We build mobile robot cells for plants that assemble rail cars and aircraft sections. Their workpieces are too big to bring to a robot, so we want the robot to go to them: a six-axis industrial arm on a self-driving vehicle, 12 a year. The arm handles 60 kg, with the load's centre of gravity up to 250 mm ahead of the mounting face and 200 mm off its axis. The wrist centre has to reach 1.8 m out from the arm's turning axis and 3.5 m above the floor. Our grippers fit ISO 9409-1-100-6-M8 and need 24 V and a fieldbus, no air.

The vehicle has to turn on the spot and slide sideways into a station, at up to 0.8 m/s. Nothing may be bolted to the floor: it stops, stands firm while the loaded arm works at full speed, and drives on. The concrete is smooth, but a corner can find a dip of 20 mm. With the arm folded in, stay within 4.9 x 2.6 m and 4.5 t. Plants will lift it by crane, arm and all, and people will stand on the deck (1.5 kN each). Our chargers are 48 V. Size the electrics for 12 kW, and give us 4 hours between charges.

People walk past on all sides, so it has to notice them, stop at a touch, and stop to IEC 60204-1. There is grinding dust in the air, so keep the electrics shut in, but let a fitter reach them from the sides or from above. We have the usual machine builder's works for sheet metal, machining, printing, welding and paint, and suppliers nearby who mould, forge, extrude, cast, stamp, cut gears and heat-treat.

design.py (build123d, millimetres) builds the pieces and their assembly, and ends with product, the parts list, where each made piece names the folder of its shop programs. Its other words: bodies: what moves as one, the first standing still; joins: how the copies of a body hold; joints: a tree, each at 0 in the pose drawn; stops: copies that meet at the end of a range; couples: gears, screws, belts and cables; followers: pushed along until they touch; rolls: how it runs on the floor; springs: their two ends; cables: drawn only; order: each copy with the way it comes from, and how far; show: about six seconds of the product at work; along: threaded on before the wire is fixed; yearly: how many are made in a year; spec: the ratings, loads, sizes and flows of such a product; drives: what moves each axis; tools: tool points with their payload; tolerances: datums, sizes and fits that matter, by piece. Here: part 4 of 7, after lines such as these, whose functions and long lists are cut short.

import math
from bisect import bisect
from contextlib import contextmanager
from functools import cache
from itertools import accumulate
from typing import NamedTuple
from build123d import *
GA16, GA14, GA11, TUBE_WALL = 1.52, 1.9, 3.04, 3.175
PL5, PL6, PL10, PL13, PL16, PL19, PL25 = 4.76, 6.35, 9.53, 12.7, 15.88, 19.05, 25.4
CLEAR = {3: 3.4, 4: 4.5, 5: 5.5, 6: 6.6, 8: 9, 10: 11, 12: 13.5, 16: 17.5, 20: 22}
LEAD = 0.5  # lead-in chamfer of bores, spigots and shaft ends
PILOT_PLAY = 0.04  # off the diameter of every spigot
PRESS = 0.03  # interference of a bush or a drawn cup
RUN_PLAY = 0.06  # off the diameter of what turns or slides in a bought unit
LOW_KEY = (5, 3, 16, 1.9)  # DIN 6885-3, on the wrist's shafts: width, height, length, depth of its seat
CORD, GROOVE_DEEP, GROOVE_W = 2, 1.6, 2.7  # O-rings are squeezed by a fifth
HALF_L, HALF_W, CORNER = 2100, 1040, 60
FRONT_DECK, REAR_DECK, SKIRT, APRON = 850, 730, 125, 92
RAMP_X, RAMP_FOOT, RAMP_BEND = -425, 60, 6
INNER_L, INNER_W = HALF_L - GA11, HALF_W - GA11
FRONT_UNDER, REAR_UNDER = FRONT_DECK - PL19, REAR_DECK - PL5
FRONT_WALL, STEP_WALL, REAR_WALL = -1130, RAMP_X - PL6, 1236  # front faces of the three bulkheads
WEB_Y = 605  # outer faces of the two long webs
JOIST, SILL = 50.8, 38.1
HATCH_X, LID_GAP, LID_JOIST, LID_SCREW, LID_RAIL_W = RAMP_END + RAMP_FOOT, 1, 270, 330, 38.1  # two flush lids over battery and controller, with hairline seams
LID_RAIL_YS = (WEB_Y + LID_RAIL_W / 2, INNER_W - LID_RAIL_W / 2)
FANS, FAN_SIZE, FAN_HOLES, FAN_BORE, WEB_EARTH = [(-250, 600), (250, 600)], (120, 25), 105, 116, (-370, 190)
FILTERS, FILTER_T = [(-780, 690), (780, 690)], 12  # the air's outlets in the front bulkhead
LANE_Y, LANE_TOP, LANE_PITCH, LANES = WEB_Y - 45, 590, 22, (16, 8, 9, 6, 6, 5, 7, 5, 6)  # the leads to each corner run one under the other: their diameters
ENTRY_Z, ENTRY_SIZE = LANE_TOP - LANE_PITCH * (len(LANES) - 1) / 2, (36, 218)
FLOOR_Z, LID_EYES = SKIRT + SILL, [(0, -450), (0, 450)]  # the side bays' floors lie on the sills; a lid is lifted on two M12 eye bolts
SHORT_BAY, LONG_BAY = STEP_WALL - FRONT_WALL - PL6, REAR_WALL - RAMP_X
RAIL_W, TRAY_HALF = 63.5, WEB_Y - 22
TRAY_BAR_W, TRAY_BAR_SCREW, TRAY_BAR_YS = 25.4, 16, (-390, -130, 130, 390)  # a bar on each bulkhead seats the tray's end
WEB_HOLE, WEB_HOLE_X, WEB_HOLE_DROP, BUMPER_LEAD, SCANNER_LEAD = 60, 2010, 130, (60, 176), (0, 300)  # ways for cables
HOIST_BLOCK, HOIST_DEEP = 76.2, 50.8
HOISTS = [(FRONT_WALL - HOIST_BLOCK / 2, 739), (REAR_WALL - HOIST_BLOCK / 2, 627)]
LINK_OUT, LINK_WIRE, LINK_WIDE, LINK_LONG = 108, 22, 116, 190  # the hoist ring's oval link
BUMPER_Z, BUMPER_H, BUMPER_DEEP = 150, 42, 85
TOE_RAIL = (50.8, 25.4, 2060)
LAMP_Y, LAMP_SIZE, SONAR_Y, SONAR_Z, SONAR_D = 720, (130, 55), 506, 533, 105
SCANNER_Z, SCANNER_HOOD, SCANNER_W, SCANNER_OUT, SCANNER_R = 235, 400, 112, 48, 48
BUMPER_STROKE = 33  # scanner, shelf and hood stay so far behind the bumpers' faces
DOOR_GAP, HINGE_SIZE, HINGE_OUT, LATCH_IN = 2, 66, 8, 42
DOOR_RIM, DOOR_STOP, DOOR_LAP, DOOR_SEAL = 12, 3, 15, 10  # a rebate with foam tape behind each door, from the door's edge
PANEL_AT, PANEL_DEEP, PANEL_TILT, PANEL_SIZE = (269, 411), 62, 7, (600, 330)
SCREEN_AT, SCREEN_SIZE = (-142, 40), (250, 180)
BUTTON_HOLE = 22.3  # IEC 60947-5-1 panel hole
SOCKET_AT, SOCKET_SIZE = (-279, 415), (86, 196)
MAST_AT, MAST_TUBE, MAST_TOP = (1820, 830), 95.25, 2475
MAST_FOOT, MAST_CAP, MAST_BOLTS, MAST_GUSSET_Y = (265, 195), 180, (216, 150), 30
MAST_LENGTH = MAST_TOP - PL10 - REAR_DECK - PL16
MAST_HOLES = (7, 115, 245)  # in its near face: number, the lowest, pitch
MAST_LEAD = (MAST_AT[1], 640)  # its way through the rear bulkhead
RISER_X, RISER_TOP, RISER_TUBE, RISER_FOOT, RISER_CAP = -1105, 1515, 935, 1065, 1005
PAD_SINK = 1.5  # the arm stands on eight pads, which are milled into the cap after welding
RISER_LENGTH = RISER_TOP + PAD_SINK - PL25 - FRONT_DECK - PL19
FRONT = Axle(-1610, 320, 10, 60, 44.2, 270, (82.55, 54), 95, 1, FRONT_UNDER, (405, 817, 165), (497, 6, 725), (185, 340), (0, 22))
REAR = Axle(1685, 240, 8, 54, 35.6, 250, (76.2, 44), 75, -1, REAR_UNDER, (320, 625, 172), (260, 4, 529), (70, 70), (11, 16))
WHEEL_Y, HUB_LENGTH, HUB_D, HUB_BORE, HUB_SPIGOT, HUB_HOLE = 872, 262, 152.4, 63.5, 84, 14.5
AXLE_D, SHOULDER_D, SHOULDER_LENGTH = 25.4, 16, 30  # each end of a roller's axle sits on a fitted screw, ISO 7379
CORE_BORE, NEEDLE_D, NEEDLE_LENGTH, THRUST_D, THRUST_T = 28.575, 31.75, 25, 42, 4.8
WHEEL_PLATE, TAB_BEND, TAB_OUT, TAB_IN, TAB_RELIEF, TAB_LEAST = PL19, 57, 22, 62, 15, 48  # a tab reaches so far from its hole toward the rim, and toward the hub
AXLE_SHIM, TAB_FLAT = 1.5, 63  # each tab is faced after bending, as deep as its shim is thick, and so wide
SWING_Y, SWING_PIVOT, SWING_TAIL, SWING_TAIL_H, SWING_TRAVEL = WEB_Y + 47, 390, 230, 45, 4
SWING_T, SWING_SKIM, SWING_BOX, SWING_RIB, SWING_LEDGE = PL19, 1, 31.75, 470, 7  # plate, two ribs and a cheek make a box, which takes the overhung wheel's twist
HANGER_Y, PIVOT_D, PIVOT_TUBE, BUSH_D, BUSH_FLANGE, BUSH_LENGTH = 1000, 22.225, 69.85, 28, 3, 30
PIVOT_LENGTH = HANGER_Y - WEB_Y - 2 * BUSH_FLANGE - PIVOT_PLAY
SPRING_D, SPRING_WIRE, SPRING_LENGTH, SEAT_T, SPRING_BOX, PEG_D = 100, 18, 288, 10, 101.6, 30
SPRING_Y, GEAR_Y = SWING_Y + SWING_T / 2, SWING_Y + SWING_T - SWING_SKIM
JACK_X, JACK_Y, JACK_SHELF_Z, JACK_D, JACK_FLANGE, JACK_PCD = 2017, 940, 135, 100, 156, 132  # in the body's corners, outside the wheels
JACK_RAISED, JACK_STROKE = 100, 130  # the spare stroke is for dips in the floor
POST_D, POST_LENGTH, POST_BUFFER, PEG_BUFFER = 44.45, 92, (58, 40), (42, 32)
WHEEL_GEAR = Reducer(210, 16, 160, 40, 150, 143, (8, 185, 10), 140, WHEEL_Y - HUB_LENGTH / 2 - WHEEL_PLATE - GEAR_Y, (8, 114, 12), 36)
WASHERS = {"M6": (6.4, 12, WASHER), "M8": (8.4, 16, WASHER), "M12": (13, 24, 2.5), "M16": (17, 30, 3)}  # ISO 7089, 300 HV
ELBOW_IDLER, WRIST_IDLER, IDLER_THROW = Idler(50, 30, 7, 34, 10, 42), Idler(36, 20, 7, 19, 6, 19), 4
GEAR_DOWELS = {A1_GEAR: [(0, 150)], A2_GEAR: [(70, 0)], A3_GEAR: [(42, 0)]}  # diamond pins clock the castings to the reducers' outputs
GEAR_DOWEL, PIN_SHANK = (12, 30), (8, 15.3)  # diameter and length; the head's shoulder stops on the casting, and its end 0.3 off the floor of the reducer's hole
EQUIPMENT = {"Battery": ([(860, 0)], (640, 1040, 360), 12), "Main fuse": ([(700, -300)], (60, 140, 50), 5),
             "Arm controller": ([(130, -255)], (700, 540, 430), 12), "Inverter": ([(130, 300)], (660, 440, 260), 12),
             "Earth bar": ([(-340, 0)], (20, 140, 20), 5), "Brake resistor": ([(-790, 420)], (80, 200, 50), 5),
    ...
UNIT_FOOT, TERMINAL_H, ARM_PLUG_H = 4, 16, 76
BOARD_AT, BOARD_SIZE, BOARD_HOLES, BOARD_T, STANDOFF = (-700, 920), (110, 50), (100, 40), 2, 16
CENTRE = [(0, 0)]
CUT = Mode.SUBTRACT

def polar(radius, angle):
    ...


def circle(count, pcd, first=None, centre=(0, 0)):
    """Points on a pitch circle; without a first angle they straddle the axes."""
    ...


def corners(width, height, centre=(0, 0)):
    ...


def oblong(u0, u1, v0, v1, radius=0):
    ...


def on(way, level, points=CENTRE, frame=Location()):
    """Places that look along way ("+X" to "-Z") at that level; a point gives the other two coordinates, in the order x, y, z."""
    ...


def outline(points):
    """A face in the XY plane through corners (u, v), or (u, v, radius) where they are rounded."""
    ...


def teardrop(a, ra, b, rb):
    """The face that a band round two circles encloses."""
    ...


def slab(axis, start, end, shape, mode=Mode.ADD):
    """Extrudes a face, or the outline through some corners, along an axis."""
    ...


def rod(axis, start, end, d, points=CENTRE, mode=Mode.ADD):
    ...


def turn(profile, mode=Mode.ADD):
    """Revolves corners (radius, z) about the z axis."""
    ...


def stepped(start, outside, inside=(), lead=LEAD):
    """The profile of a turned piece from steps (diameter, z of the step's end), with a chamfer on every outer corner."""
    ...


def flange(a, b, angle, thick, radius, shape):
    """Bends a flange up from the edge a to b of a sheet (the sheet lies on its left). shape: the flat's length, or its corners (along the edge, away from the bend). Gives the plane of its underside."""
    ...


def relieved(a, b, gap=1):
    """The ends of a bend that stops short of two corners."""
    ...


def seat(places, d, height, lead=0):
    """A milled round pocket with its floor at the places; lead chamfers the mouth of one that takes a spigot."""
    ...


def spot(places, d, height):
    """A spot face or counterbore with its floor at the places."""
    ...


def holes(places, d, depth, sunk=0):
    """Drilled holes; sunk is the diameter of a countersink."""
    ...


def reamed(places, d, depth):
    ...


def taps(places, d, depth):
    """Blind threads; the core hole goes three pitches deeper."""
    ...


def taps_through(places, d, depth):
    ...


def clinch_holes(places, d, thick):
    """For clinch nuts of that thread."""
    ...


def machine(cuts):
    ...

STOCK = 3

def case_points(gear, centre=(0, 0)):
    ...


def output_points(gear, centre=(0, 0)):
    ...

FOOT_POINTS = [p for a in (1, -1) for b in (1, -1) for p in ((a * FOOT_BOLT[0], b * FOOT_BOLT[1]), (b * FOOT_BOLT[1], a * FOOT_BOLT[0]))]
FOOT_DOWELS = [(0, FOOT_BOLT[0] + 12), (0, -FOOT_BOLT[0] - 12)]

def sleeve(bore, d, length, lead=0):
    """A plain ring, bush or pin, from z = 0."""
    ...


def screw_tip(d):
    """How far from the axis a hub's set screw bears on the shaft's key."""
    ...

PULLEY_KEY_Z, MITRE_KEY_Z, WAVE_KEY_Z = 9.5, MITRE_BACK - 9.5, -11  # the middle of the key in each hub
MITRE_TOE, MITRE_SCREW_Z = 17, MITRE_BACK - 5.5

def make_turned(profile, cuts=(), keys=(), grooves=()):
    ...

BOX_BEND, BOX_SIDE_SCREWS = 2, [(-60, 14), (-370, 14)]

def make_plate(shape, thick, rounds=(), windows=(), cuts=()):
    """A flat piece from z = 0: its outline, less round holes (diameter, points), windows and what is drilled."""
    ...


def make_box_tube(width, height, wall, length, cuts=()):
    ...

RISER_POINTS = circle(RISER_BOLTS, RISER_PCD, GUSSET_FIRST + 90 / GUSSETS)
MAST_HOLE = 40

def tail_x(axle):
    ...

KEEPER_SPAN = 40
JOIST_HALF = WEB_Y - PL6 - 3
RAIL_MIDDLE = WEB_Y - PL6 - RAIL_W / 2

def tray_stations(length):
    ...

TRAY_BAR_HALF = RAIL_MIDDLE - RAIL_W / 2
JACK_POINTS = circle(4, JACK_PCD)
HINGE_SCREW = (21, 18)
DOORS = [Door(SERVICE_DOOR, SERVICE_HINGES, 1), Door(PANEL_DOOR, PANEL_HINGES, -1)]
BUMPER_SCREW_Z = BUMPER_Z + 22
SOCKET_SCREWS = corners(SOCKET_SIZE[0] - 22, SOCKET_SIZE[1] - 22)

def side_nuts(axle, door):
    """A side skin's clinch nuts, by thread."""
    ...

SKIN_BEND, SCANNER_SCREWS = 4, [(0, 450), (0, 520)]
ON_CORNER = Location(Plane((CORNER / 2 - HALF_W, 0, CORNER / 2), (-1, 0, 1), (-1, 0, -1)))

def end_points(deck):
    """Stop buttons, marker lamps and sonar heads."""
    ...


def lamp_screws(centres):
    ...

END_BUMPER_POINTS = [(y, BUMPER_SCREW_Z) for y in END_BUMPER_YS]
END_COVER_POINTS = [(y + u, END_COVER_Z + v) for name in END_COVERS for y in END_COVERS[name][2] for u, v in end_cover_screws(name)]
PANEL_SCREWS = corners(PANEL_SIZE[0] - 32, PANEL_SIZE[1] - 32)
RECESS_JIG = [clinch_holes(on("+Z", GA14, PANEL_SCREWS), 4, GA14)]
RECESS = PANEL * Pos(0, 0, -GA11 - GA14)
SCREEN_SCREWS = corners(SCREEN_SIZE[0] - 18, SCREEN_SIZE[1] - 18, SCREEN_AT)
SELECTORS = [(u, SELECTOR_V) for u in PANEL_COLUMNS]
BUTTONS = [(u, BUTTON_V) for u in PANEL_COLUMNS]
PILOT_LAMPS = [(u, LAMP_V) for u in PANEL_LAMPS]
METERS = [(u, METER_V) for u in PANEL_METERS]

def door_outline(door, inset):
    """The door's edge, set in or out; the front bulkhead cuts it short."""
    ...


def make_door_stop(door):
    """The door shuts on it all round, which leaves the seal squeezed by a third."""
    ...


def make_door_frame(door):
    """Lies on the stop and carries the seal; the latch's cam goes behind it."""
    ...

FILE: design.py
def make_door_seal(door):
    """As the shut door leaves it; free, it is 4.8 thick."""
    return make_plate(door_outline(door, DOOR_STOP + 1), GA11, windows=[door_outline(door, DOOR_STOP + 1 + DOOR_SEAL)])


def make_service_door_stop():
    return make_door_stop(DOORS[0])


def make_panel_door_stop():
    return make_door_stop(DOORS[1])


def make_service_door_frame():
    return make_door_frame(DOORS[0])


def make_panel_door_frame():
    return make_door_frame(DOORS[1])


def make_recess():
    """A tray behind the door's window; its walls end on the door."""
    points = corners(*PANEL_SIZE)
    with BuildPart() as part:
        slab("Z", 0, GA14, points)
        for a, b in zip(points, [*points[1:], points[0]]):
            flange(*relieved(a, b), 90, GA14, BOX_BEND, 100)
        split(bisect_by=Plane(RECESS.inverse() * on("-Y", -INNER_W)[0]), keep=Keep.BOTTOM)
        slab("Z", 0, GA14, [(-268, -140, 4), (272, -140, 4), (272, 142, 4), (-268, 142, 4)], CUT)
        machine(RECESS_JIG)
    return part.part


def make_panel():
    return make_plate(oblong(1 - PANEL_SIZE[0] / 2, PANEL_SIZE[0] / 2 - 1, 1 - PANEL_SIZE[1] / 2, PANEL_SIZE[1] / 2 - 1, 3), GA11,
                      [(BUTTON_HOLE, SELECTORS + BUTTONS + PILOT_LAMPS + METERS), (CLEAR[4], PANEL_SCREWS + SCREEN_SCREWS)],
                      [corners(SCREEN_SIZE[0] - 38, SCREEN_SIZE[1] - 38, SCREEN_AT)])


SCREEN_TAPS = [taps(on("-Z", 0, corners(SCREEN_SIZE[0] - 18, SCREEN_SIZE[1] - 18)), 4, 6.2)]
GLASS = (196, 116)


def make_screen():
    with BuildPart() as part:
        slab("Z", 0, 11, oblong(-SCREEN_SIZE[0] / 2, SCREEN_SIZE[0] / 2, -SCREEN_SIZE[1] / 2, SCREEN_SIZE[1] / 2, 6))
        slab("Z", -40, 0, corners(SCREEN_SIZE[0] - 40, SCREEN_SIZE[1] - 40))
        slab("Z", 8, 11, corners(*GLASS), CUT)
        machine(SCREEN_TAPS)
    return part.part


def make_screen_glass():
    return make_plate(corners(*GLASS), 2)


def make_button(d, high, grip=0, square=0, thread_d=22):
    """A panel unit with an M22 neck: a round head or a square front, and a grip to turn it by."""
    with BuildPart() as part:
        turn([(0, -44), (thread_d / 2 - 1.5, -44), (thread_d / 2 - 1.5, -16), (thread_d / 2, -16), (thread_d / 2, 0), (d / 2, 0), (d / 2, high, min(high / 2, 5)), (0, high)])
        if square:
            slab("Z", 0, 8, oblong(-square / 2, square / 2, -square / 2, square / 2, 5))
        if grip:
            slab("Z", high - 1, high + grip, oblong(-4, 4, 1 - d / 2, d / 2 - 1, 3))
    return part.part


def make_stop_button():
    with BuildPart() as part:
        turn([(0, -44), (9.5, -44), (9.5, -16), (11, -16), (11, 0), (15, 0), (15, 18), (25, 18), (25, 30, 8), (0, 32)])
    return part.part


def make_ring_nut(d):
    with BuildPart() as part:
        slab("Z", 0, 6, [polar(0.5 * d + 6, 45 * k) for k in range(8)])
        rod("Z", 0, 6, d, mode=CUT)
    return part.part


# A hinge has its pin along y, HINGE_OUT above the skin; the door lies toward +x.
def make_hinge_leaf():
    half = HINGE_SIZE / 2
    with BuildPart() as part:
        slab("Z", 0, 6, oblong(-half, -7.5, -half, half, 3))
        for side in (1, -1):
            slab("Y", side * 17, side * half, [(-9, 1), (2, 1), (2, 24, 1), (-7, 24, 2)])
            rod("Y", side * 17, side * half, 13, [(0, HINGE_OUT)])
        rod("Y", -half, half, 6, [(0, HINGE_OUT)])
        rod("Z", 0, 6, CLEAR[5], [(-HINGE_SCREW[0], v) for v in (HINGE_SCREW[1], -HINGE_SCREW[1])], CUT)
    return part.part

def make_hinge_strap():
    half = HINGE_SIZE / 2
    with BuildPart() as part:
        slab("Z", 0, 6, oblong(7.5, half, -half, half, 3))
        slab("Y", -16.9, 16.9, oblong(0, 9, 2, 6))
        rod("Y", -16.9, 16.9, 13, [(0, HINGE_OUT)])
        rod("Y", -half, half, 6 + RUN_PLAY, [(0, HINGE_OUT)], CUT)
        rod("Z", 0, 6, CLEAR[5], [(HINGE_SCREW[0], v) for v in (HINGE_SCREW[1], -HINGE_SCREW[1])], CUT)
    return part.part


LATCH_TAP = [taps(on("-Z", -17), 5, 10)]


def make_latch_case():
    with BuildPart() as part:
        turn(stepped(-12, [(22, 0), (34, 3)], [(14 + RUN_PLAY, 3)], 0))
        revolve(Plane.XZ * outline(oblong(10.4, 13.6, 1, 3)), Axis.Z, 90, mode=CUT)  # the quarter turn of the handle's pin
        rod("Z", 1, 3, 3.04, [(12, 0), (0, 12)], CUT)
    return part.part


def make_latch_handle():
    with BuildPart() as part:
        slab("Z", 3.05, 13, oblong(-20, 20, -74, 74, 8))
        turn(stepped(-14, [(19, -12.05), (14, 3.05)], lead=0))
        slab("Z", -17, -14, corners(9, 9))
        rod("Z", 1.2, 4, 3, [(12, 0)])
        machine(LATCH_TAP)
    return part.part


def make_latch_cam():
    """Its chamfered nose runs up behind the door's frame, and draws the door onto its seal."""
    with BuildPart() as part:
        slab("Z", -17.2, -14, teardrop((0, 0), 12, (LATCH_IN - 10, 0), 9))
        add(make_turned(stepped(-14.5, [(14, -3 * GA11 - 0.1)], lead=2)).translate((LATCH_IN - 9, 0)))
        slab("Z", -17.2, -14, corners(9, 9), CUT)
    return part.part


def make_charging_socket():
    w, h = SOCKET_SIZE
    with BuildPart() as part:
        slab("Z", 0, 6, oblong(-w / 2, w / 2, -h / 2, h / 2, 6))
        slab("Z", -70, 12, oblong(-25, 25, -72, 72, 6))
        rod("Z", -20, 12, 26, [(0, -40), (0, 0), (0, 40)], CUT)
        rod("Z", 0, 6, CLEAR[5], SOCKET_SCREWS, CUT)
    return part.part


# ================================================================ fittings
def make_hoist_swivel():
    with BuildPart() as part:
        turn(stepped(-38, [(24, 0), (86, 48), (68, 86)], lead=2))
        slab("X", -22, 22, teardrop((0, 76), 32, (0, LINK_OUT), 32))
        rod("X", -22, 22, 36, [(0, LINK_OUT)], CUT)
    return part.part


def make_hoist_link():
    radius, straight = (LINK_WIDE - LINK_WIRE) / 2, LINK_LONG - LINK_WIDE
    with BuildPart() as part:
        for y, way in ((-radius, 1), (-radius - straight, -1)):
            revolve(Plane((way * radius, y, 0), (1, 0, 0), (0, 1, 0)) * Face(Wire.make_circle(LINK_WIRE / 2)), Axis((0, y, 0), (0, 0, 1)), 180)
        rod("Y", -radius - straight, -radius, LINK_WIRE, [(radius, 0), (-radius, 0)])
    return part.part


BUMPER_RAIL, BUMPER_SEAM = 12, 4


def make_bumper(half, stations, seam=0):
    """A switching edge on its rail, mitred at both ends; z = 0 lies on the skin. A long one is two lengths, with a seam between them."""
    reach = half + BUMPER_DEEP
    with BuildPart() as part:
        slab("X", -reach, reach, [(0, 0), (BUMPER_H, 0), (BUMPER_H, 58, 3), (33, 62), (31, BUMPER_DEEP, 8), (7, BUMPER_DEEP, 8), (0, 58, 3)])
        slab("Y", 0, BUMPER_H, [(1 - half, 0), (half - 1, 0), (reach - 1, BUMPER_DEEP), (1 - reach, BUMPER_DEEP)], Mode.INTERSECT)
        if seam:
            slab("X", -seam / 2, seam / 2, oblong(0, BUMPER_H, BUMPER_RAIL, BUMPER_DEEP), CUT)
        places = on("+Z", BUMPER_RAIL, [(u, BUMPER_SCREW_Z - BUMPER_Z) for u in stations])
        machine([spot(places, 12, BUMPER_DEEP), holes(places, CLEAR[6], BUMPER_RAIL)])
    return part.part


LAMP_TAPS = [taps(on("-Z", 0, lamp_screws(CENTRE)), 4, 6.2)]


def make_marker_lamp():
    with BuildPart() as part:
        slab("Z", 0, 9, oblong(-LAMP_SIZE[0] / 2, LAMP_SIZE[0] / 2, -LAMP_SIZE[1] / 2, LAMP_SIZE[1] / 2, 4))
        rod("Z", -10, 0, 10)
        machine(LAMP_TAPS)
    return part.part


def make_sonar():
    return make_button(SONAR_D, 5, thread_d=30)


STRAP_W, SCANNER_POINTS = 44, [(-28, SCANNER_OUT), (28, SCANNER_OUT)]
SCANNER_SEAT = Location(Plane((0, SCANNER_Z + GA11, SCANNER_OUT), (1, 0, 0), (0, 1, 0)))
SCANNER_TAPS = [taps(on("-Z", 0, [(-28, 0), (28, 0)]), 5, 10)]


def scanner_reach(u):
    """How far from the cut corner a piece may stand, at u from its middle."""
    return math.floor((BUMPER_DEEP - BUMPER_STROKE + CORNER / 2) * math.sqrt(2)) - u


def make_scanner_bracket():
    """A shelf for the scanner, and a strap on the body's cut corner. Its waist lets the beam look along both skins."""
    half, low, strap, waist, nose = SCANNER_W / 2, SCANNER_Z + GA11 + SKIN_BEND, STRAP_W / 2, 40, 19
    back = [(half, low), (half, low + 20), (waist, low + 50), (waist, SCANNER_HOOD + 12), (strap, SCANNER_HOOD + 12), (strap, 545, 6)]
    shelf = [(half + u, scanner_reach(abs(u)) - GA11 - SKIN_BEND, 8) for u in (half, nose, -nose, -half)]  # corners cut back to the bumpers' stroke
    with BuildPart() as part:
        slab("Z", 0, GA11, back + [(-u, *rest) for u, *rest in back[::-1]])
        flange((-half, low), (half, low), 90, GA11, SKIN_BEND, [(0, 0), (SCANNER_W, 0), *shelf])
        rod("Z", 0, GA11, CLEAR[6], SCANNER_SCREWS, CUT)
        rod("Z", 0, GA11, 14, [SCANNER_LEAD], CUT)
        rod("Y", SCANNER_Z, SCANNER_Z + GA11, CLEAR[5], SCANNER_POINTS, CUT)
    return part.part


def make_scanner_hood():
    half = SCANNER_W / 2
    return make_plate(oblong(-half, half, GA11, scanner_reach(half), 6), PL5)


def make_scanner():
    with BuildPart() as part:
        turn([(0, 0), (SCANNER_R, 0), (SCANNER_R, 24, 4), (40, 40), (41, 70), (34, 72), (34, 88), (37, 90), (37, 116, 5), (0, 116)])
        slab("Z", 0, 40, oblong(-SCANNER_R, SCANNER_R, SCANNER_OUT - 6, SCANNER_R + 1), CUT)
        machine(SCANNER_TAPS)
    return part.part


# ================================================================ mast and riser
NAV_POINTS = circle(4, 124, 0)
MAST_FOOT_JIG = [holes(on("+Z", PL16, corners(*MAST_BOLTS)), CLEAR[12], PL16)]
MAST_CAP_JIG = [taps_through(on("+Z", PL10, NAV_POINTS), 6, PL10)]
MAST_JIG = [holes(on("-Y", -MAST_TUBE / 2, [(0, MAST_HOLES[1] + MAST_HOLES[2] * k) for k in range(MAST_HOLES[0])]), 9, TUBE_WALL)]


def make_mast():
    return make_box_tube(MAST_TUBE, MAST_TUBE, TUBE_WALL, MAST_LENGTH, MAST_JIG)


def make_mast_foot():
    return make_plate(oblong(-MAST_FOOT[0] / 2, MAST_FOOT[0] / 2, -MAST_FOOT[1] / 2, MAST_FOOT[1] / 2, 6), PL16, [(MAST_HOLE, CENTRE)], cuts=MAST_FOOT_JIG)


def make_mast_cap():
    return make_plate(oblong(-MAST_CAP / 2, MAST_CAP / 2, -MAST_CAP / 2, MAST_CAP / 2, 4), PL10, [(MAST_HOLE, CENTRE)], cuts=MAST_CAP_JIG)


def make_gusset(width, height, toe, thick):
    return make_plate([(0, 0), (width, 0), (width, toe), (6, height), (0, height)], thick)


def make_mast_gusset():
    return make_gusset(72, 165, 50, PL10)


def make_cap_gusset():
    return make_gusset(36, 60, 14, PL10)


def make_navigation_head():
    with BuildPart() as part:
        turn([(0, 0), (69, 0), (69, 6), (54, 6), (54, 48, 6), (38, 54), (38, 80, 6), (0, 84)])
        rod("Z", 50, 116, 34, [(-22, 14)])
        turn([(0, 114), (56, 114), (56, 126, 5), (0, 136)])
        rod("Z", 0, 6, CLEAR[6], NAV_POINTS, CUT)
        rod("Y", -46, 0, 30, [(0, 66)])
    return part.part


RISER_FOOT_JIG = [holes(on("+Z", PL19, RISER_POINTS), CLEAR[16], PL19, 33.6)]
RISER_CAP_CUTS = [spot(on("+Z", PL25 - PAD_SINK, FOOT_POINTS), 50, PAD_SINK)]
RISER_CAP_JIG = [taps_through(on("+Z", PL25 - PAD_SINK, FOOT_POINTS), 20, PL25 - PAD_SINK), reamed(on("+Z", PL25, FOOT_DOWELS), 15.98, PL25)]


def make_riser_shell():
    """Half of the tube: the whole is longer than the laser's table."""
    with BuildPart() as part:
        revolve(Plane.XZ * outline(oblong(RISER_TUBE / 2 - PL10, RISER_TUBE / 2, 0, RISER_LENGTH)), Axis.Z, 180)
    return part.part


def make_riser_foot():
    return make_plate(Face(Wire.make_circle(RISER_FOOT / 2)), PL19, [(RISER_TUBE - 70, CENTRE)], cuts=RISER_FOOT_JIG)


def riser_cap(cuts=()):
    return make_plate(Face(Wire.make_circle(RISER_CAP / 2)), PL25, [(640, CENTRE)], cuts=cuts)


def make_riser_cap():
    return riser_cap(RISER_CAP_CUTS + RISER_CAP_JIG)


def make_foot_gusset():
    return make_gusset(60, 105, 10, PL16)


def make_top_gusset():
    return make_gusset(32, 78, 50, PL16)


# ================================================================ running gear
# A wheel module has its origin on the vehicle's middle plane, z out along the axle and x toward the swing arm's pivot.
SWING_NOSE, SWING_CREST = (SWING_PIVOT + 48, 58), (-105, 128)
SWING_EYE = [seat(on("+Z", -0.5, [(SWING_PIVOT, 0)]), PIVOT_TUBE + 0.1, SWING_T + 0.5, LEAD)]
SWING_CUTS = [seat(on("+Z", GEAR_Y - SWING_Y), WHEEL_GEAR.flange + 2, SWING_SKIM), seat(on("+Z", -0.5), WHEEL_GEAR.pilot, GEAR_Y - SWING_Y + 0.5, LEAD)]
SWING_JIG = [taps_through(on("+Z", GEAR_Y - SWING_Y, case_points(WHEEL_GEAR)), 10, GEAR_Y - SWING_Y), taps_through(on("+Z", SWING_T, [(-SWING_TAIL, 0)]), 16, SWING_T)]
PIVOT_TUBE_PROFILE = stepped(0, [(PIVOT_TUBE, PIVOT_LENGTH)], [(BUSH_D - PRESS, BUSH_LENGTH + 1), (25.4, PIVOT_LENGTH - BUSH_LENGTH - 1), (BUSH_D - PRESS, PIVOT_LENGTH)])
SPRING_SEAT = stepped(0, [(SPRING_D + 4, SEAT_T), (SPRING_D - 2 * SPRING_WIRE - 3, SEAT_T + 15)], lead=1)
PEG_LENGTH = SWING_Y - WEB_Y + PL10 + 2
PEG = stepped(0, [(PEG_D, PEG_LENGTH)], [(16.5, PEG_LENGTH)])
PIN_LENGTH = HANGER_Y + PL16 - WEB_Y + PL10
PIVOT_PIN, PIN_TAP = stepped(0, [(PIVOT_D, PIN_LENGTH)], lead=1), [taps(on("-Z", 0), 8, 17)]
HUB_END = HUB_LENGTH / 2 + WHEEL_PLATE + 4
HUB = stepped(-HUB_END, [(HUB_SPIGOT - PILOT_PLAY, -HUB_LENGTH / 2), (HUB_D, HUB_LENGTH / 2), (HUB_SPIGOT - PILOT_PLAY, HUB_END)], [(HUB_BORE, HUB_END)])
HUB_JIG = [holes(on(way, side * HUB_LENGTH / 2, output_points(WHEEL_GEAR)), HUB_HOLE, HUB_LENGTH / 2 + 3) for way, side in (("+Z", 1), ("-Z", -1))]
AXLE_SOCKET = math.ceil(SHOULDER_LENGTH - WHEEL_PLATE) + AXLE_SHIM  # the shoulder never bottoms, however thin the facing leaves a tab
WHEEL_PLATE_CUTS = [seat(on("+Z", -1), HUB_SPIGOT, WHEEL_PLATE + 1, LEAD)]
WHEEL_PLATE_JIG = [holes(on("+Z", WHEEL_PLATE, output_points(WHEEL_GEAR)), CLEAR[12], WHEEL_PLATE)]


def both_halves(upper):
    return upper + [(u, -v, *r) for u, v, *r in upper[::-1]]


def swing_shape():
    return both_halves([(*SWING_NOSE, 44), (*SWING_CREST, 60), (66 - SWING_TAIL, SWING_TAIL_H, 12), (-SWING_TAIL - 54, SWING_TAIL_H)])


def make_swing_arm():
    return make_plate(swing_shape(), SWING_T, cuts=SWING_EYE + SWING_CUTS + SWING_JIG)


def make_swing_cheek():
    """Closes the box on the inboard side; the gearbox passes clear through it."""
    return make_plate(both_halves([(*SWING_NOSE, 44), (*SWING_CREST, 35)]), PL6, [(WHEEL_GEAR.pilot + 6, CENTRE), (PIVOT_TUBE + 0.35, [(SWING_PIVOT, 0)])])


def make_swing_rib():
    return make_plate(corners(SWING_BOX, PL6), SWING_RIB)


def swing_rib_at(side):
    """Along the arm's upper or lower edge, with a ledge for the weld."""
    nose, crest = (Vector(u, side * v, SWING_Y - SWING_BOX / 2) for u, v in (SWING_NOSE, SWING_CREST))
    return Location(Plane(nose, (0, 0, side), crest - nose)) * Pos(0, -SWING_LEDGE - PL6 / 2, 36)


def make_pivot_tube():
    return make_turned(PIVOT_TUBE_PROFILE)


def make_pivot_pin():
    return make_turned(PIVOT_PIN, PIN_TAP)


def make_pin_keeper():
    return make_plate(teardrop((0, 0), 18, (KEEPER_SPAN, 0), 14), PL5, [(CLEAR[8], [(0, 0), (KEEPER_SPAN, 0)])])


def make_spring_seat():
    return make_turned(SPRING_SEAT)


def make_spring():
    return sleeve(SPRING_D - 2 * SPRING_WIRE, SPRING_D, SPRING_LENGTH)


def make_stop_peg():
    return make_turned(PEG)


def make_hub():
    return make_turned(HUB, HUB_JIG)


def barrel(axle):
    middle, end = (d / 2 for d in axle.core)
    return [(end, -axle.tread / 2), (middle, -40), (middle, 40), (end, axle.tread / 2)]


def core_profile(axle):
    r, end = (NEEDLE_D - PRESS) / 2, axle.tread / 2
    bore = [(r + LEAD, end), (r, end - LEAD), (r, end - NEEDLE_LENGTH - 1), (CORE_BORE / 2, end - NEEDLE_LENGTH - 1)]
    return barrel(axle) + bore + [(r, -z) for r, z in bore[::-1]]


def make_roller_core():
    return make_turned(core_profile(FRONT))


def make_rear_core():
    return make_turned(core_profile(REAR))


def axle_profile(axle):
    end = axle.span / 2
    return stepped(-end, [(AXLE_D, end)], [(SHOULDER_D, AXLE_SOCKET - end), (0, end - AXLE_SOCKET), (SHOULDER_D, end)])


def axle_taps(axle):
    return [taps(on(way, side * (axle.span / 2 - AXLE_SOCKET)), 12, 20) for way, side in (("+Z", 1), ("-Z", -1))]


def make_roller_axle():
    return make_turned(axle_profile(FRONT), axle_taps(FRONT))


def make_rear_axle():
    return make_turned(axle_profile(REAR), axle_taps(REAR))


def make_tread(axle):
    """Its arc keeps the wheel round as one roller after the other meets the floor."""
    half = axle.tread / 2
    with BuildPart() as part:
        with BuildSketch(Plane.XZ):
            with BuildLine():
                ThreePointArc((axle.roller_end, -half), (axle.roller_r, 0), (axle.roller_end, half))
                Polyline((axle.roller_end, -half), *barrel(axle), (axle.roller_end, half))
            make_face()
        revolve(axis=Axis.Z)
    return part.part


def make_front_tread():
    return make_tread(FRONT)


def make_rear_tread():
    return make_tread(REAR)


def tab_holes(axle, hand=1):
    """Reamed after bending, from the plate's bore, so that all rollers run on one circle."""
    reach = axle.span / 2 / math.sqrt(2)
    first = Location(Plane((hand * reach, axle.radius - axle.roller_r, HUB_LENGTH / 2 + WHEEL_PLATE - reach), (0, 1, 0), (-hand, 0, 1)))
    return reamed([Rot(0, 0, 360 * k / axle.rollers) * first for k in range(axle.rollers)], SHOULDER_D, WHEEL_PLATE)


def tab_flats(axle, hand=1):
    """The floor of each tab's flat at the centre of its round end; it runs out at the rim, along x. Facing takes out the scatter of the bends."""
    return [place * Pos(0, hand * (THRUST_D + 4 - TAB_FLAT) / 2, -AXLE_SHIM) for place in tab_holes(axle, hand).places]


@cache
def bent_plate(axle, hand=1):
    """One side of a Mecanum wheel: each tooth's tab is bent 45 degrees toward the rollers, square to one of them. A round relief ends the cut under it."""
    orbit, pitch = axle.radius - axle.roller_r, 360 / axle.rollers
    set_back = TAB_BEND * math.tan(math.radians(22.5))
    edge = axle.span / math.sqrt(2) - HUB_LENGTH / 2 - set_back
    tip = max(HUB_LENGTH / math.sqrt(2) - axle.span / 2 - set_back + TAB_OUT, TAB_LEAST)
    low, top, r, (back, fall) = orbit - TAB_IN, orbit + TAB_OUT, TAB_RELIEF, polar(axle.tooth, pitch + 4)
    tooth = [(edge + r, low - 2 * r, r), (edge - r, low - 2 * r, r), (edge - r, low, r), (edge, low, 0), (edge, top, 0), (edge - back, top - fall, 16)]
    drop, corner = axle.tab_corner
    with BuildPart() as tab:
        flange((edge, low), (edge, top), 45, WHEEL_PLATE, TAB_BEND, [(0, 0), (top - low, 0), (TAB_OUT + 16, tip, 16), (drop, tip, corner)])
    with BuildPart() as part:
        slab("Z", 0, WHEEL_PLATE, [(*tuple(Vector(u, v).rotate(Axis.Z, k * pitch))[:2], radius) for k in range(axle.rollers) for u, v, radius in tooth])
        add([tab.part.rotate(Axis.Z, k * pitch) for k in range(axle.rollers)])
        rod("Z", 0, WHEEL_PLATE, HUB_SPIGOT - 2 * STOCK, mode=CUT)
        if hand < 0:
            mirror(about=Plane.YZ, mode=Mode.REPLACE)
    return part.part


def make_wheel_plate(axle, hand=1):
    with BuildPart() as part:
        add(bent_plate(axle, hand))
        machine([*WHEEL_PLATE_CUTS, *WHEEL_PLATE_JIG, tab_holes(axle, hand)])
        flat = Solid.extrude(teardrop((0, 0), TAB_FLAT / 2, (TAB_OUT + 2, 0), TAB_FLAT / 2), (0, 0, 2 * AXLE_SHIM))
        add([flat.moved(place) for place in tab_flats(axle, hand)], mode=CUT)
    return part.part


def make_front_plate_a():
    return make_wheel_plate(FRONT)


def make_front_plate_b():
    return make_wheel_plate(FRONT, -1)


def make_rear_plate_a():
    return make_wheel_plate(REAR)


def make_rear_plate_b():
    return make_wheel_plate(REAR, -1)


JACK_FOOT_Z, JACK_TOP, JACK_MOTOR_D = JACK_RAISED - JACK_SHELF_Z, 400, 92


def make_jack():
    """Motor, screw, load cell and guide tube; z = 0 bears under the shelf."""
    with BuildPart() as part:
        turn(stepped(-16, [(JACK_FLANGE, 0), (JACK_D, 260), (JACK_MOTOR_D, JACK_TOP)], lead=2))
        rod("Z", -16, 240, 60 + RUN_PLAY, mode=CUT)
        rod("Z", -16, 0, CLEAR[12], JACK_POINTS, CUT)
    return part.part


def make_jack_ram():
    return make_turned(stepped(JACK_FOOT_Z, [(JACK_D, JACK_FOOT_Z + 18), (60, 240)], lead=2))


# ================================================================ equipment trays
def unit_points(size, centre=(0, 0)):
    return corners(size[0] + 30, size[1] - 36, centre)


def unit_taps(name):
    """The main fuse sits on the battery's case, beside its plus terminal."""
    ((x, y),), size, _ = EQUIPMENT["Battery"]
    ((u, v),), fuse, screw = EQUIPMENT["Main fuse"]
    return [taps(on("+Z", size[2], unit_points(fuse, (u - x, v - y))), screw, 8)] if name == "Battery" else []


def make_unit(name):
    """An electrical unit on its foot plate, with a touch-proof terminal block on top."""
    _, (w, d, h), screw = EQUIPMENT[name]
    with BuildPart() as part:
        slab("Z", 0, UNIT_FOOT, oblong(-w / 2 - 28, w / 2 + 28, -d / 2, d / 2, 4))
        slab("Z", UNIT_FOOT, h, oblong(-w / 2, w / 2, -d / 2, d / 2, 5))
        slab("Z", h, h + TERMINAL_H, oblong(-min(w / 3, 40), min(w / 3, 40), -0.4 * d, 0.4 * d, 2))
        if name in ("Wheel driver", "Inverter", "Arm controller", "Converter"):
            for k in range(-3, 4):  # cooling fins
                slab("Z", 0.2 * h, h, corners(w / 24, 2 * 12, (k * w / 8, d / 2)), CUT)
        if name == "Isolator":  # its handle looks to the door, and takes a padlock
            rod("Y", -d / 2 - 14, -d / 2, 64, [(0, h - 40)])
            slab("Y", -d / 2 - 44, -d / 2 - 14, oblong(-9, 9, h - 72, h + 10, 4))
            rod("X", -9, 9, 8, [(-d / 2 - 30, h - 6)], CUT)
        rod("Z", 0, UNIT_FOOT, CLEAR[screw], unit_points((w, d)), CUT)
        machine(unit_taps(name))
    return part.part


def make_arm_plug():
    """The hood on the end of the arm's harness, with a gland for each lead; it passes through the deck's hole. In the socket's coordinates."""
    _, (w, d, h), _ = EQUIPMENT["Arm socket"]
    with BuildPart() as part:
        slab("Z", h, h + ARM_PLUG_H - 20, oblong(-w / 2, w / 2, -d / 2, d / 2, 8))
        rod("Z", h, h + ARM_PLUG_H, 28, [(0, 32 * k) for k in range(-2, 3)])
        add(make_unit("Arm socket"), mode=CUT)
    return part.part


FRONT_BAY, REAR_BAY = (FRONT_WALL + PL6, SHORT_BAY), (RAMP_X, LONG_BAY)
BOARD_POINTS = corners(*BOARD_HOLES, BOARD_AT)


def tray_points(bay):
    return [(bay[0] + x, side * RAIL_MIDDLE) for x in tray_stations(bay[1]) for side in (1, -1)]


def tray_end_points(bay):
    return [(bay[0] + x, y) for x in (TRAY_BAR_SCREW, bay[1] - TRAY_BAR_SCREW) for y in TRAY_BAR_YS]


def units_in(bay, side=0):
    """Name, middle, size and thread of the units on a bay's tray (side 0), or on its near (-1) or far (1) floor."""
    return [(name, c, size, screw) for name, (centres, size, screw) in EQUIPMENT.items() for c in centres
            if 0 < c[0] - bay[0] < bay[1] and int(c[1] / WEB_Y) == side]


def unit_level(name, centre):
    if abs(centre[1]) > WEB_Y:
        return FLOOR_Z + GA14
    return SKIRT + PL6 + (EQUIPMENT["Battery"][1][2] if name == "Main fuse" else 0)


def unit_screws(bay, d, side=0):
    return [p for name, c, size, screw in units_in(bay, side) for p in unit_points(size, c) if screw == d and name != "Main fuse"]


def tray_jig(bay):
    """The light front tray has clinch nuts. In the rear one M5 is tapped, and M12 goes through into weld nuts."""
    if bay is FRONT_BAY:
        return [clinch_holes(on("+Z", GA11, unit_screws(bay, 5)), 5, GA11)]
    return [taps_through(on("+Z", PL6, unit_screws(bay, 5)), 5, PL6)]


def make_tray(bay, thick):
    return make_plate(oblong(bay[0] + 6, bay[0] + bay[1] - 6, -TRAY_HALF, TRAY_HALF, 10), thick,
                      [(CLEAR[12], tray_points(bay) + unit_screws(bay, 12)), (CLEAR[6], tray_end_points(bay))], cuts=tray_jig(bay))


def make_front_tray():
    return make_tray(FRONT_BAY, GA11)


def make_rear_tray():
    return make_tray(REAR_BAY, PL6)


def floor_jig(bay, side):
    nuts = [clinch_holes(on("+Z", GA14, unit_screws(bay, 5, side)), 5, GA14)] if units_in(bay, side) else []
    return nuts + ([holes(on("+Z", GA14, BOARD_POINTS), 4.2, GA14)] if (bay, side) == (FRONT_BAY, 1) else [])


def make_floor(bay, side):
    """Shuts a side bay against dust and spray."""
    return make_plate(oblong(bay[0], bay[0] + bay[1], *sorted((side * WEB_Y, side * (INNER_W - SILL / 2)))), GA14, cuts=floor_jig(bay, side))


def make_near_front_floor():
    return make_floor(FRONT_BAY, -1)


def make_far_front_floor():
    return make_floor(FRONT_BAY, 1)


def make_near_rear_floor():
    return make_floor(REAR_BAY, -1)


def make_far_rear_floor():
    return make_floor(REAR_BAY, 1)


def make_cable_entry():
    """A slit rubber block that grips and seals the leads of a lane; z = 0 lies on the bulkhead."""
    w, h = ENTRY_SIZE
    with BuildPart() as part:
        slab("Z", -14, 0, corners(w, h))
        slab("Z", 0, 4, oblong(-w / 2 - 6, w / 2 + 6, -h / 2 - 6, h / 2 + 6, 6))
        for k, d in enumerate(LANES):
            rod("Z", -14, 4, d, [(0, LANE_TOP - k * LANE_PITCH - ENTRY_Z)], CUT)
    return part.part


def make_air_filter():
    """A grille, from which the mat draws out sideways; z = 0 lies on the bulkhead."""
    side, places = FAN_SIZE[0] + 6, on("+Z", 4, corners(FAN_HOLES, FAN_HOLES))
    with BuildPart() as part:
        slab("Z", 0, FILTER_T, oblong(-side / 2, side / 2, -side / 2, side / 2, 6))
        for v in range(-48, 49, 8):
            half = round(math.sqrt(56 ** 2 - v ** 2))
            slab("Z", 0, FILTER_T, oblong(-half, half, v - 2.5, v + 2.5), CUT)
        machine([spot(places, 9, FILTER_T - 4), holes(places, CLEAR[4], 4)])
    return part.part


def make_fan():
    """Frame, motor and finger guard; z = 0 lies on the bulkhead."""
    side, deep = FAN_SIZE
    places = on("+Z", 4, corners(FAN_HOLES, FAN_HOLES))
    with BuildPart() as part:
        slab("Z", 0, deep, oblong(-side / 2, side / 2, -side / 2, side / 2, 5))
        rod("Z", 0, deep, FAN_BORE, mode=CUT)
        rod("Z", 1, deep, 46)
        for r in (30, 39, 48):
            turn(oblong(r, r + 2, deep - 2, deep))
        for size in ((side, 4), (4, side)):
            slab("Z", deep - 2, deep, corners(*size))
        machine([spot(places, 9, deep), holes(places, CLEAR[4], 4)])
    return part.part


LUG_T, LUG_TAIL = 1, 20


def make_earth_lug():
    return make_plate(teardrop((0, 0), 6, (LUG_TAIL, 0), 4), LUG_T, [(6.4, CENTRE)])


def make_interface_board():
    return make_plate(corners(*BOARD_SIZE), BOARD_T, [(3.2, corners(*BOARD_HOLES))])


# ================================================================ places of the copies, in the order of assembly
PLACES, BODIES, JOINS, STEPS = {}, {"frame": []}, [], [[]]
JOINTS, COUPLES, DRIVES, STOPS, SPRINGS, FOLLOWERS, PLUGS, REBATES = [], [], [], [], [], [], {}, {}
PX, NX, PY, NY, PZ, NZ = (1, 0, 0), (-1, 0, 0), (0, 1, 0), (0, -1, 0), (0, 0, 1), (0, 0, -1)
WORLD, FLIP, ABOUT_FACE = Location(), Rot(180, 0, 0), Rot(0, 0, 180)


def at(way, level, point=(0, 0), frame=WORLD, turned=0):
    return on(way, level, [point], frame)[0] * Rot(0, 0, turned)


def spot_in(frame, x=0, y=0, z=0):
    return [round(v, 3) for v in (frame * Pos(x, y, z)).position]


def way_in(frame, way=PZ):
    return [round(v, 6) + 0.0 for v in (frame * Pos(*way)).position - frame.position]


def copy(piece, body, place):
    PLACES.setdefault(piece, []).append(place)
    name = f"{piece}-{len(PLACES[piece])}"
    BODIES.setdefault(body, []).append(name)
    return name


def way_from(frame, way, travel, then=()):
    way = way_in(frame, way)
    return {"path": [[travel * v for v in way], *then]} if then else {"from": way, "travel": travel}


def put(piece, body, place, travel, way=PZ, then=(), **joins):
    """One copy in one step. It comes from its own way, and before that along the moves then; joins: kind = the copies that it is joined to."""
    name = copy(piece, body, place)
    STEPS[-1].append({"put": [name], **way_from(place, way, travel, then)})
    JOINS.extend([name, other, kind] for kind, others in joins.items() for other in others)
    return name


def put_unit(parts, place, travel, way=PZ, then=()):
    """The parts of one bought unit, (piece, body) or (piece, body, its own place), in one step."""
    names = [copy(piece, body, own[0] if own else place) for piece, body, *own in parts]
    STEPS[-1].append({"put": names, **way_from(place, way, travel, then)})
    return names


def put_all(piece, body, places, travel=None, then=()):
    """Copies that don't touch each other and all come along their own z: screws, nuts, buttons."""
    names = [copy(piece, body, place) for place in places]
    STEPS[-1].append({"put": names, **way_from(places[0], PZ, travel or int(piece.split("x")[-1]) + 4, then)})
    return names


def clinch(sheet, body, d, places):
    JOINS.extend([name, sheet, "press"] for name in put_all(f"Clinch nut M{d}", body, places, 10))


def put_belt(piece, body, place):
    # A belt goes on together with its pulleys, or is hooked over one before its motor is drawn into the pilot
    name = copy(piece, body, place)
    STEPS[-1].append({"put": [name], "in_place": "threaded"})
    return name


@contextmanager
def group(name, frame, travel, way=PZ, then=()):
    """What is built aside, and then goes in as one."""
    STEPS.append([])
    yield
    steps = STEPS.pop()
    STEPS[-1] += [{"group": name, "steps": steps}, {"put": ["@" + name], **way_from(frame, way, travel, then)}]


def hinge(name, parent, frame, way=PZ, **more):
    """A joint at the frame's origin; the body that it moves has its name."""
    JOINTS.append({"name": name, "type": "hinge", "on": parent, "moves": name, "at": spot_in(frame), "axis": way_in(frame, way), **more})


def couple(follower, driver, between, **how):
    COUPLES.append({"follows": follower, "drive": driver, "between": between, **how})


def bearing(kind, housing, shaft, place, travel, way=PZ):
    """housing, shaft: the body and the copy that each ring is pressed to."""
    outer, inner = put_unit([(f"{kind} outer ring", housing[0]), (f"{kind} inner ring", shaft[0])], place, travel, way)
    JOINS.extend([ring, mate, "press"] for ring, (_, mate) in ((outer, housing), (inner, shaft)) if mate)
    return outer, inner


def key_on(shaft, body, d, hub, middle, then=()):
    """The low key under the hub that has that place."""
    put("Low key", body, hub * Pos(d / 2 - LOW_KEY[3], 0, middle), 10, PX, then, press=[shaft])


def put_ring(bore, body, place, travel, way=PZ):
    put(f"O-ring {bore}x{CORD}", body, place, travel, way)


def fit_idler(kind, name, idler, body, post, screw, travel, then=()):
    """post: the face that it is screwed to, with x along the belt."""
    place = post * Pos(IDLER_THROW, 0, 0)
    put_unit([(f"{kind} idler hub", body), (f"{kind} idler roller", name)], place, travel, then=then)
    put(screw, body, post * Pos(0, 0, idler.grip), travel, then=then)
    hinge(name, body, place)


def fit_stop_post(place, buffer_z):
    post = put("Stop post", "column", place, 40)
    put_all("Cap screw M20x100", "column", [place * Pos(0, 0, POST_LENGTH - 20)], 130)
    return put("Post buffer", "column", place * Pos(0, 0, buffer_z), POST_LENGTH, glue=[post])


def put_gear_dowel(gear, body, casting, frame):
    """Pressed in to its shoulder while the bare casting lies on the press's table, with its relief toward the axis; frame: that of the reducer's output."""
    (x, y), = GEAR_DOWELS[gear]
    put("Diamond pin 12x30", body, frame * Pos(x, y, gear.face + PIN_SHANK[1]) * Rot(0, 0, math.degrees(math.atan2(y, x)) - 90) * FLIP, 160, press=[casting])


def put_washered(screw, body, places, travel):
    """Screws on washers."""
    size = screw.split()[-1].split("x")[0]
    put_all(f"Washer {size}", body, places, travel)
    put_all(screw, body, [place * Pos(0, 0, WASHERS[size][2]) for place in places], travel)


def pulley_on(piece, pulley, bore, body, place, travel, way=PZ):
    name = put(piece, body, place, travel, way)
    put_all("Set screw M5x8", body, on("+X", screw_tip(bore) + 8, [(0, pulley.hub / 2)], place), 30)
    return name


def mitre_on(piece, bore, body, place, shaft, way=NZ):
    key_on(shaft, body, bore, place, MITRE_KEY_Z)
    name = put(piece, body, place, 40, way)
    put_all("Set screw M5x8", body, on("+X", screw_tip(bore) + 8, [(0, MITRE_SCREW_Z)], place), 16)
    return name


def outside(side, x, z):
    """On the near (-1) or far (1) side skin, with y up and z out."""
    return Location(Plane((x, side * HALF_W, z), (-side, 0, 0), (0, side, 0)))

def inside(side, points, level=INNER_W):
    """Places (x, z) on the inner face of a skin or web."""
    return on("+Y" if side < 0 else "-Y", side * level, points)


def plate_at(side, outer, thick):
    """A lengthwise plate whose outer face is that far from the middle."""
    return at("-Y", outer if side > 0 else thick - outer)


SIDES, AXLES = (-1, 1), {"Front": FRONT, "Rear": REAR}
DOORWAYS = [("Service", DOORS[0], -1), ("Panel", DOORS[1], -1), ("Service", DOORS[0], 1)]
ENDS = {"Front": (at("+X", -HALF_L), FRONT_DECK), "Rear": (ABOUT_FACE * at("+X", -HALF_L), REAR_DECK)}


def jack_at(axle, side):
    return Pos(-axle.inward * JACK_X, side * JACK_Y, JACK_SHELF_Z) * (ABOUT_FACE if axle is FRONT else WORLD)


def joist_under(sheet, x):
    put("Joist", "frame", at("+Y", -JOIST_HALF, (x, REAR_UNDER - JOIST / 2)), 60, PY, weld=[sheet])


def fit_rebate(kind, side, skin):
    stop = put(f"{kind} door stop", "frame", plate_at(side, INNER_W, GA11), 20, (0, 0, side), weld=[skin])
    REBATES[kind, side] = stop, put(f"{kind} door frame", "frame", plate_at(side, INNER_W - GA11, GA11), 20, (0, 0, side), weld=[stop])


def fit_frame():
    """The welded body: bulkheads and webs, then what stiffens them, the skins and the decks."""
    def weld(piece, place, to, travel=900, way=PY):
        return put(piece, "frame", place, travel, way, weld=to)

    walls = [weld("Front bulkhead", at("+X", FRONT_WALL), [])]
    short = [weld("Short web", plate_at(s, WEB_Y, PL6), walls) for s in SIDES]
    walls.append(weld("Step bulkhead", at("+X", STEP_WALL), short))
    long = [weld("Long web", plate_at(s, WEB_Y, PL6), walls[1:]) for s in SIDES]
    walls.append(weld("Rear bulkhead", at("+X", REAR_WALL), long))
    for k, (size, webs, bay) in enumerate((("Short", short, FRONT_BAY), ("Long", long, REAR_BAY))):
        for side, web in zip(SIDES, webs):
            weld(f"{size} rail", at("+X", bay[0], (side * RAIL_MIDDLE, SKIRT + PL6 + PL19 / 2)), [web, *walls[k:k + 2]], 60, NY)
            sill = weld(f"{size} sill", at("+X", bay[0], (side * (INNER_W - SILL / 2), SKIRT + SILL / 2)), walls[k:k + 2], 60, NY)
            piece = f"{'Near' if side < 0 else 'Far'} {'rear' if k else 'front'} floor"
            with group(piece.lower(), WORLD, 10, then=[(0, side * 460, 0)]):
                floor = weld(piece, Pos(0, 0, FLOOR_Z), [web, sill, *walls[k:k + 2]], 20, PZ)
                if units_in(bay, side):
                    clinch(floor, "frame", 5, on("-Z", FLOOR_Z, unit_screws(bay, 5, side)))
                if (bay, side) == (FRONT_BAY, 1):
                    JOINS.extend([name, floor, "press"] for name in put_all("Standoff", "frame", on("+Z", FLOOR_Z, BOARD_POINTS), 30))
        for wall, turned in zip(walls[k:k + 2], (WORLD, ABOUT_FACE)):
            place = at("+Y", -TRAY_BAR_HALF, ((TRAY_BAR_W - bay[1]) / 2, SKIRT + 1.5 * PL6), Pos(bay[0] + bay[1] / 2, 0, 0) * turned)
            weld("Tray bar", place, [wall, f"{size} rail-1", f"{size} rail-2"], 60)
    webs, skins, ends = {}, {}, {}
    for (end, axle), wall, hoist in zip(AXLES.items(), walls[::2], HOISTS):
        webs[end] = [weld(f"{end} web", plate_at(s, WEB_Y, PL10), [wall]) for s in SIDES]
        shelves = []
        for side, web in zip(SIDES, webs[end]):
            weld(f"{end} hanger", plate_at(side, HANGER_Y + PL16, PL16), [wall], 100, (0, 0, -side))
            top = axle.radius + SWING_TAIL_H + SPRING_LENGTH + 2 * SEAT_T
            box = weld("Spring box", at("+Y" if side > 0 else "-Y", side * WEB_Y, (tail_x(axle), top + SPRING_BOX / 2)), [web], 420, PZ)
            weld("Spring seat", at("-Z", top, (tail_x(axle), side * SPRING_Y)), [box], 520, PZ)
            block = weld("Hoist block", outside(side, *hoist) * Pos(0, 0, -GA11 - HOIST_DEEP), [wall], 80, PZ)
            hand = WORLD if side == -axle.inward else Pos(0, 0, PL25) * FLIP
            shelves.append(weld("Jack shelf", jack_at(axle, side) * hand, [web], 80))
            with group(f"{end.lower()} {'near' if side < 0 else 'far'} skin", WORLD, 60, (0, side, 0)):
                skins[end, side] = weld("Front side skin" if axle is FRONT else f"{'Near' if side < 0 else 'Far'} rear skin", plate_at(side, HALF_W, GA11),
                                        [block, shelves[-1], wall, walls[1], f"{'Short' if axle is FRONT else 'Long'} sill-{1 + (side > 0)}"], 20, PZ)
                for d, points in side_nuts(axle, axle is FRONT or side < 0).items():
                    clinch(skins[end, side], "frame", d, inside(side, points))
                if axle is FRONT or side < 0:
                    fit_rebate("Service" if axle is FRONT else "Panel", side, skins[end, side])
        frame, deck = ENDS[end]
        with group(f"{end.lower()} skin", frame, 100, NZ):
            ends[end] = weld(f"{end} skin", frame, [*webs[end], *shelves, skins[end, -1], skins[end, 1]], 100, NZ)
            clinch(ends[end], "frame", 6, on("+Z", GA11, END_BUMPER_POINTS + END_COVER_POINTS, frame))
            clinch(ends[end], "frame", 6, on("-Z", -GA11, SCANNER_SCREWS, frame * ON_CORNER))
        weld("Toe rail", frame * at("+X", -TOE_RAIL[2] / 2, (BUMPER_Z - TOE_RAIL[1] / 2, -TOE_RAIL[0] / 2), turned=90), [ends[end]], 40, NY)
        for place in on("-Z", 0, end_points(deck)[0], frame):
            weld("Stop cup", place, [ends[end]], 50, PZ)
    for k, (x, y) in enumerate(((1, 1), (-1, 1), (-1, -1), (1, -1))):
        weld("Corner plate", Pos(x * HALF_L, y * HALF_W, BUMPER_Z + BUMPER_H) * Rot(0, 0, 90 * k), [ends["Rear" if x > 0 else "Front"]], 60, (1, 1, 0))
    front, rear = ([skins[end, s] for s in SIDES] for end in AXLES)
    for side, *edges in zip(SIDES, long, rear):
        for y, edge in zip(LID_RAIL_YS, edges):
            weld("Lid rail", at("+X", HATCH_X, (side * y, REAR_UNDER - PL10 / 2)), [edge, walls[2]], 140)
    with group("ramp", WORLD, 180):
        ramp = weld("Ramp", Pos(0, 0, REAR_UNDER), [*long, *rear], 160, PZ)
        joist_under(ramp, HATCH_X)
    nose = weld("Nose deck", Pos(0, 0, FRONT_UNDER), [*webs["Front"], *front, ends["Front"]], 40, PZ)
    weld("Riser deck", Pos(0, 0, FRONT_UNDER), [nose, ramp, *walls[:2], *short, *webs["Front"], *front], 40, PZ)
    with group("rear deck", WORLD, 160):
        deck = weld("Rear deck", Pos(0, 0, REAR_UNDER), [walls[2], *webs["Rear"], *rear, ends["Rear"]], 40, PZ)
        pad = weld("Mast pad", Pos(*MAST_AT, REAR_UNDER - PL13), [deck], 40, NZ)
    put("Grommet", "frame", at("-X", REAR_WALL, MAST_LEAD), 60, then=[(0, 0, 300)], press=[walls[2]])
    put("Mast grommet", "frame", at("-Z", REAR_UNDER - PL13, MAST_AT), 740, press=[pad])
    for end, axle in AXLES.items():
        for side, web in zip(SIDES, webs[end]):
            place, = inside(side, [(-axle.inward * WEB_HOLE_X, axle.deck - WEB_HOLE_DROP)], WEB_Y - PL10)
            put("Web grommet", "frame", place, 100, then=[(220 * axle.inward, 0, 0), (0, 0, -800)], press=[web])
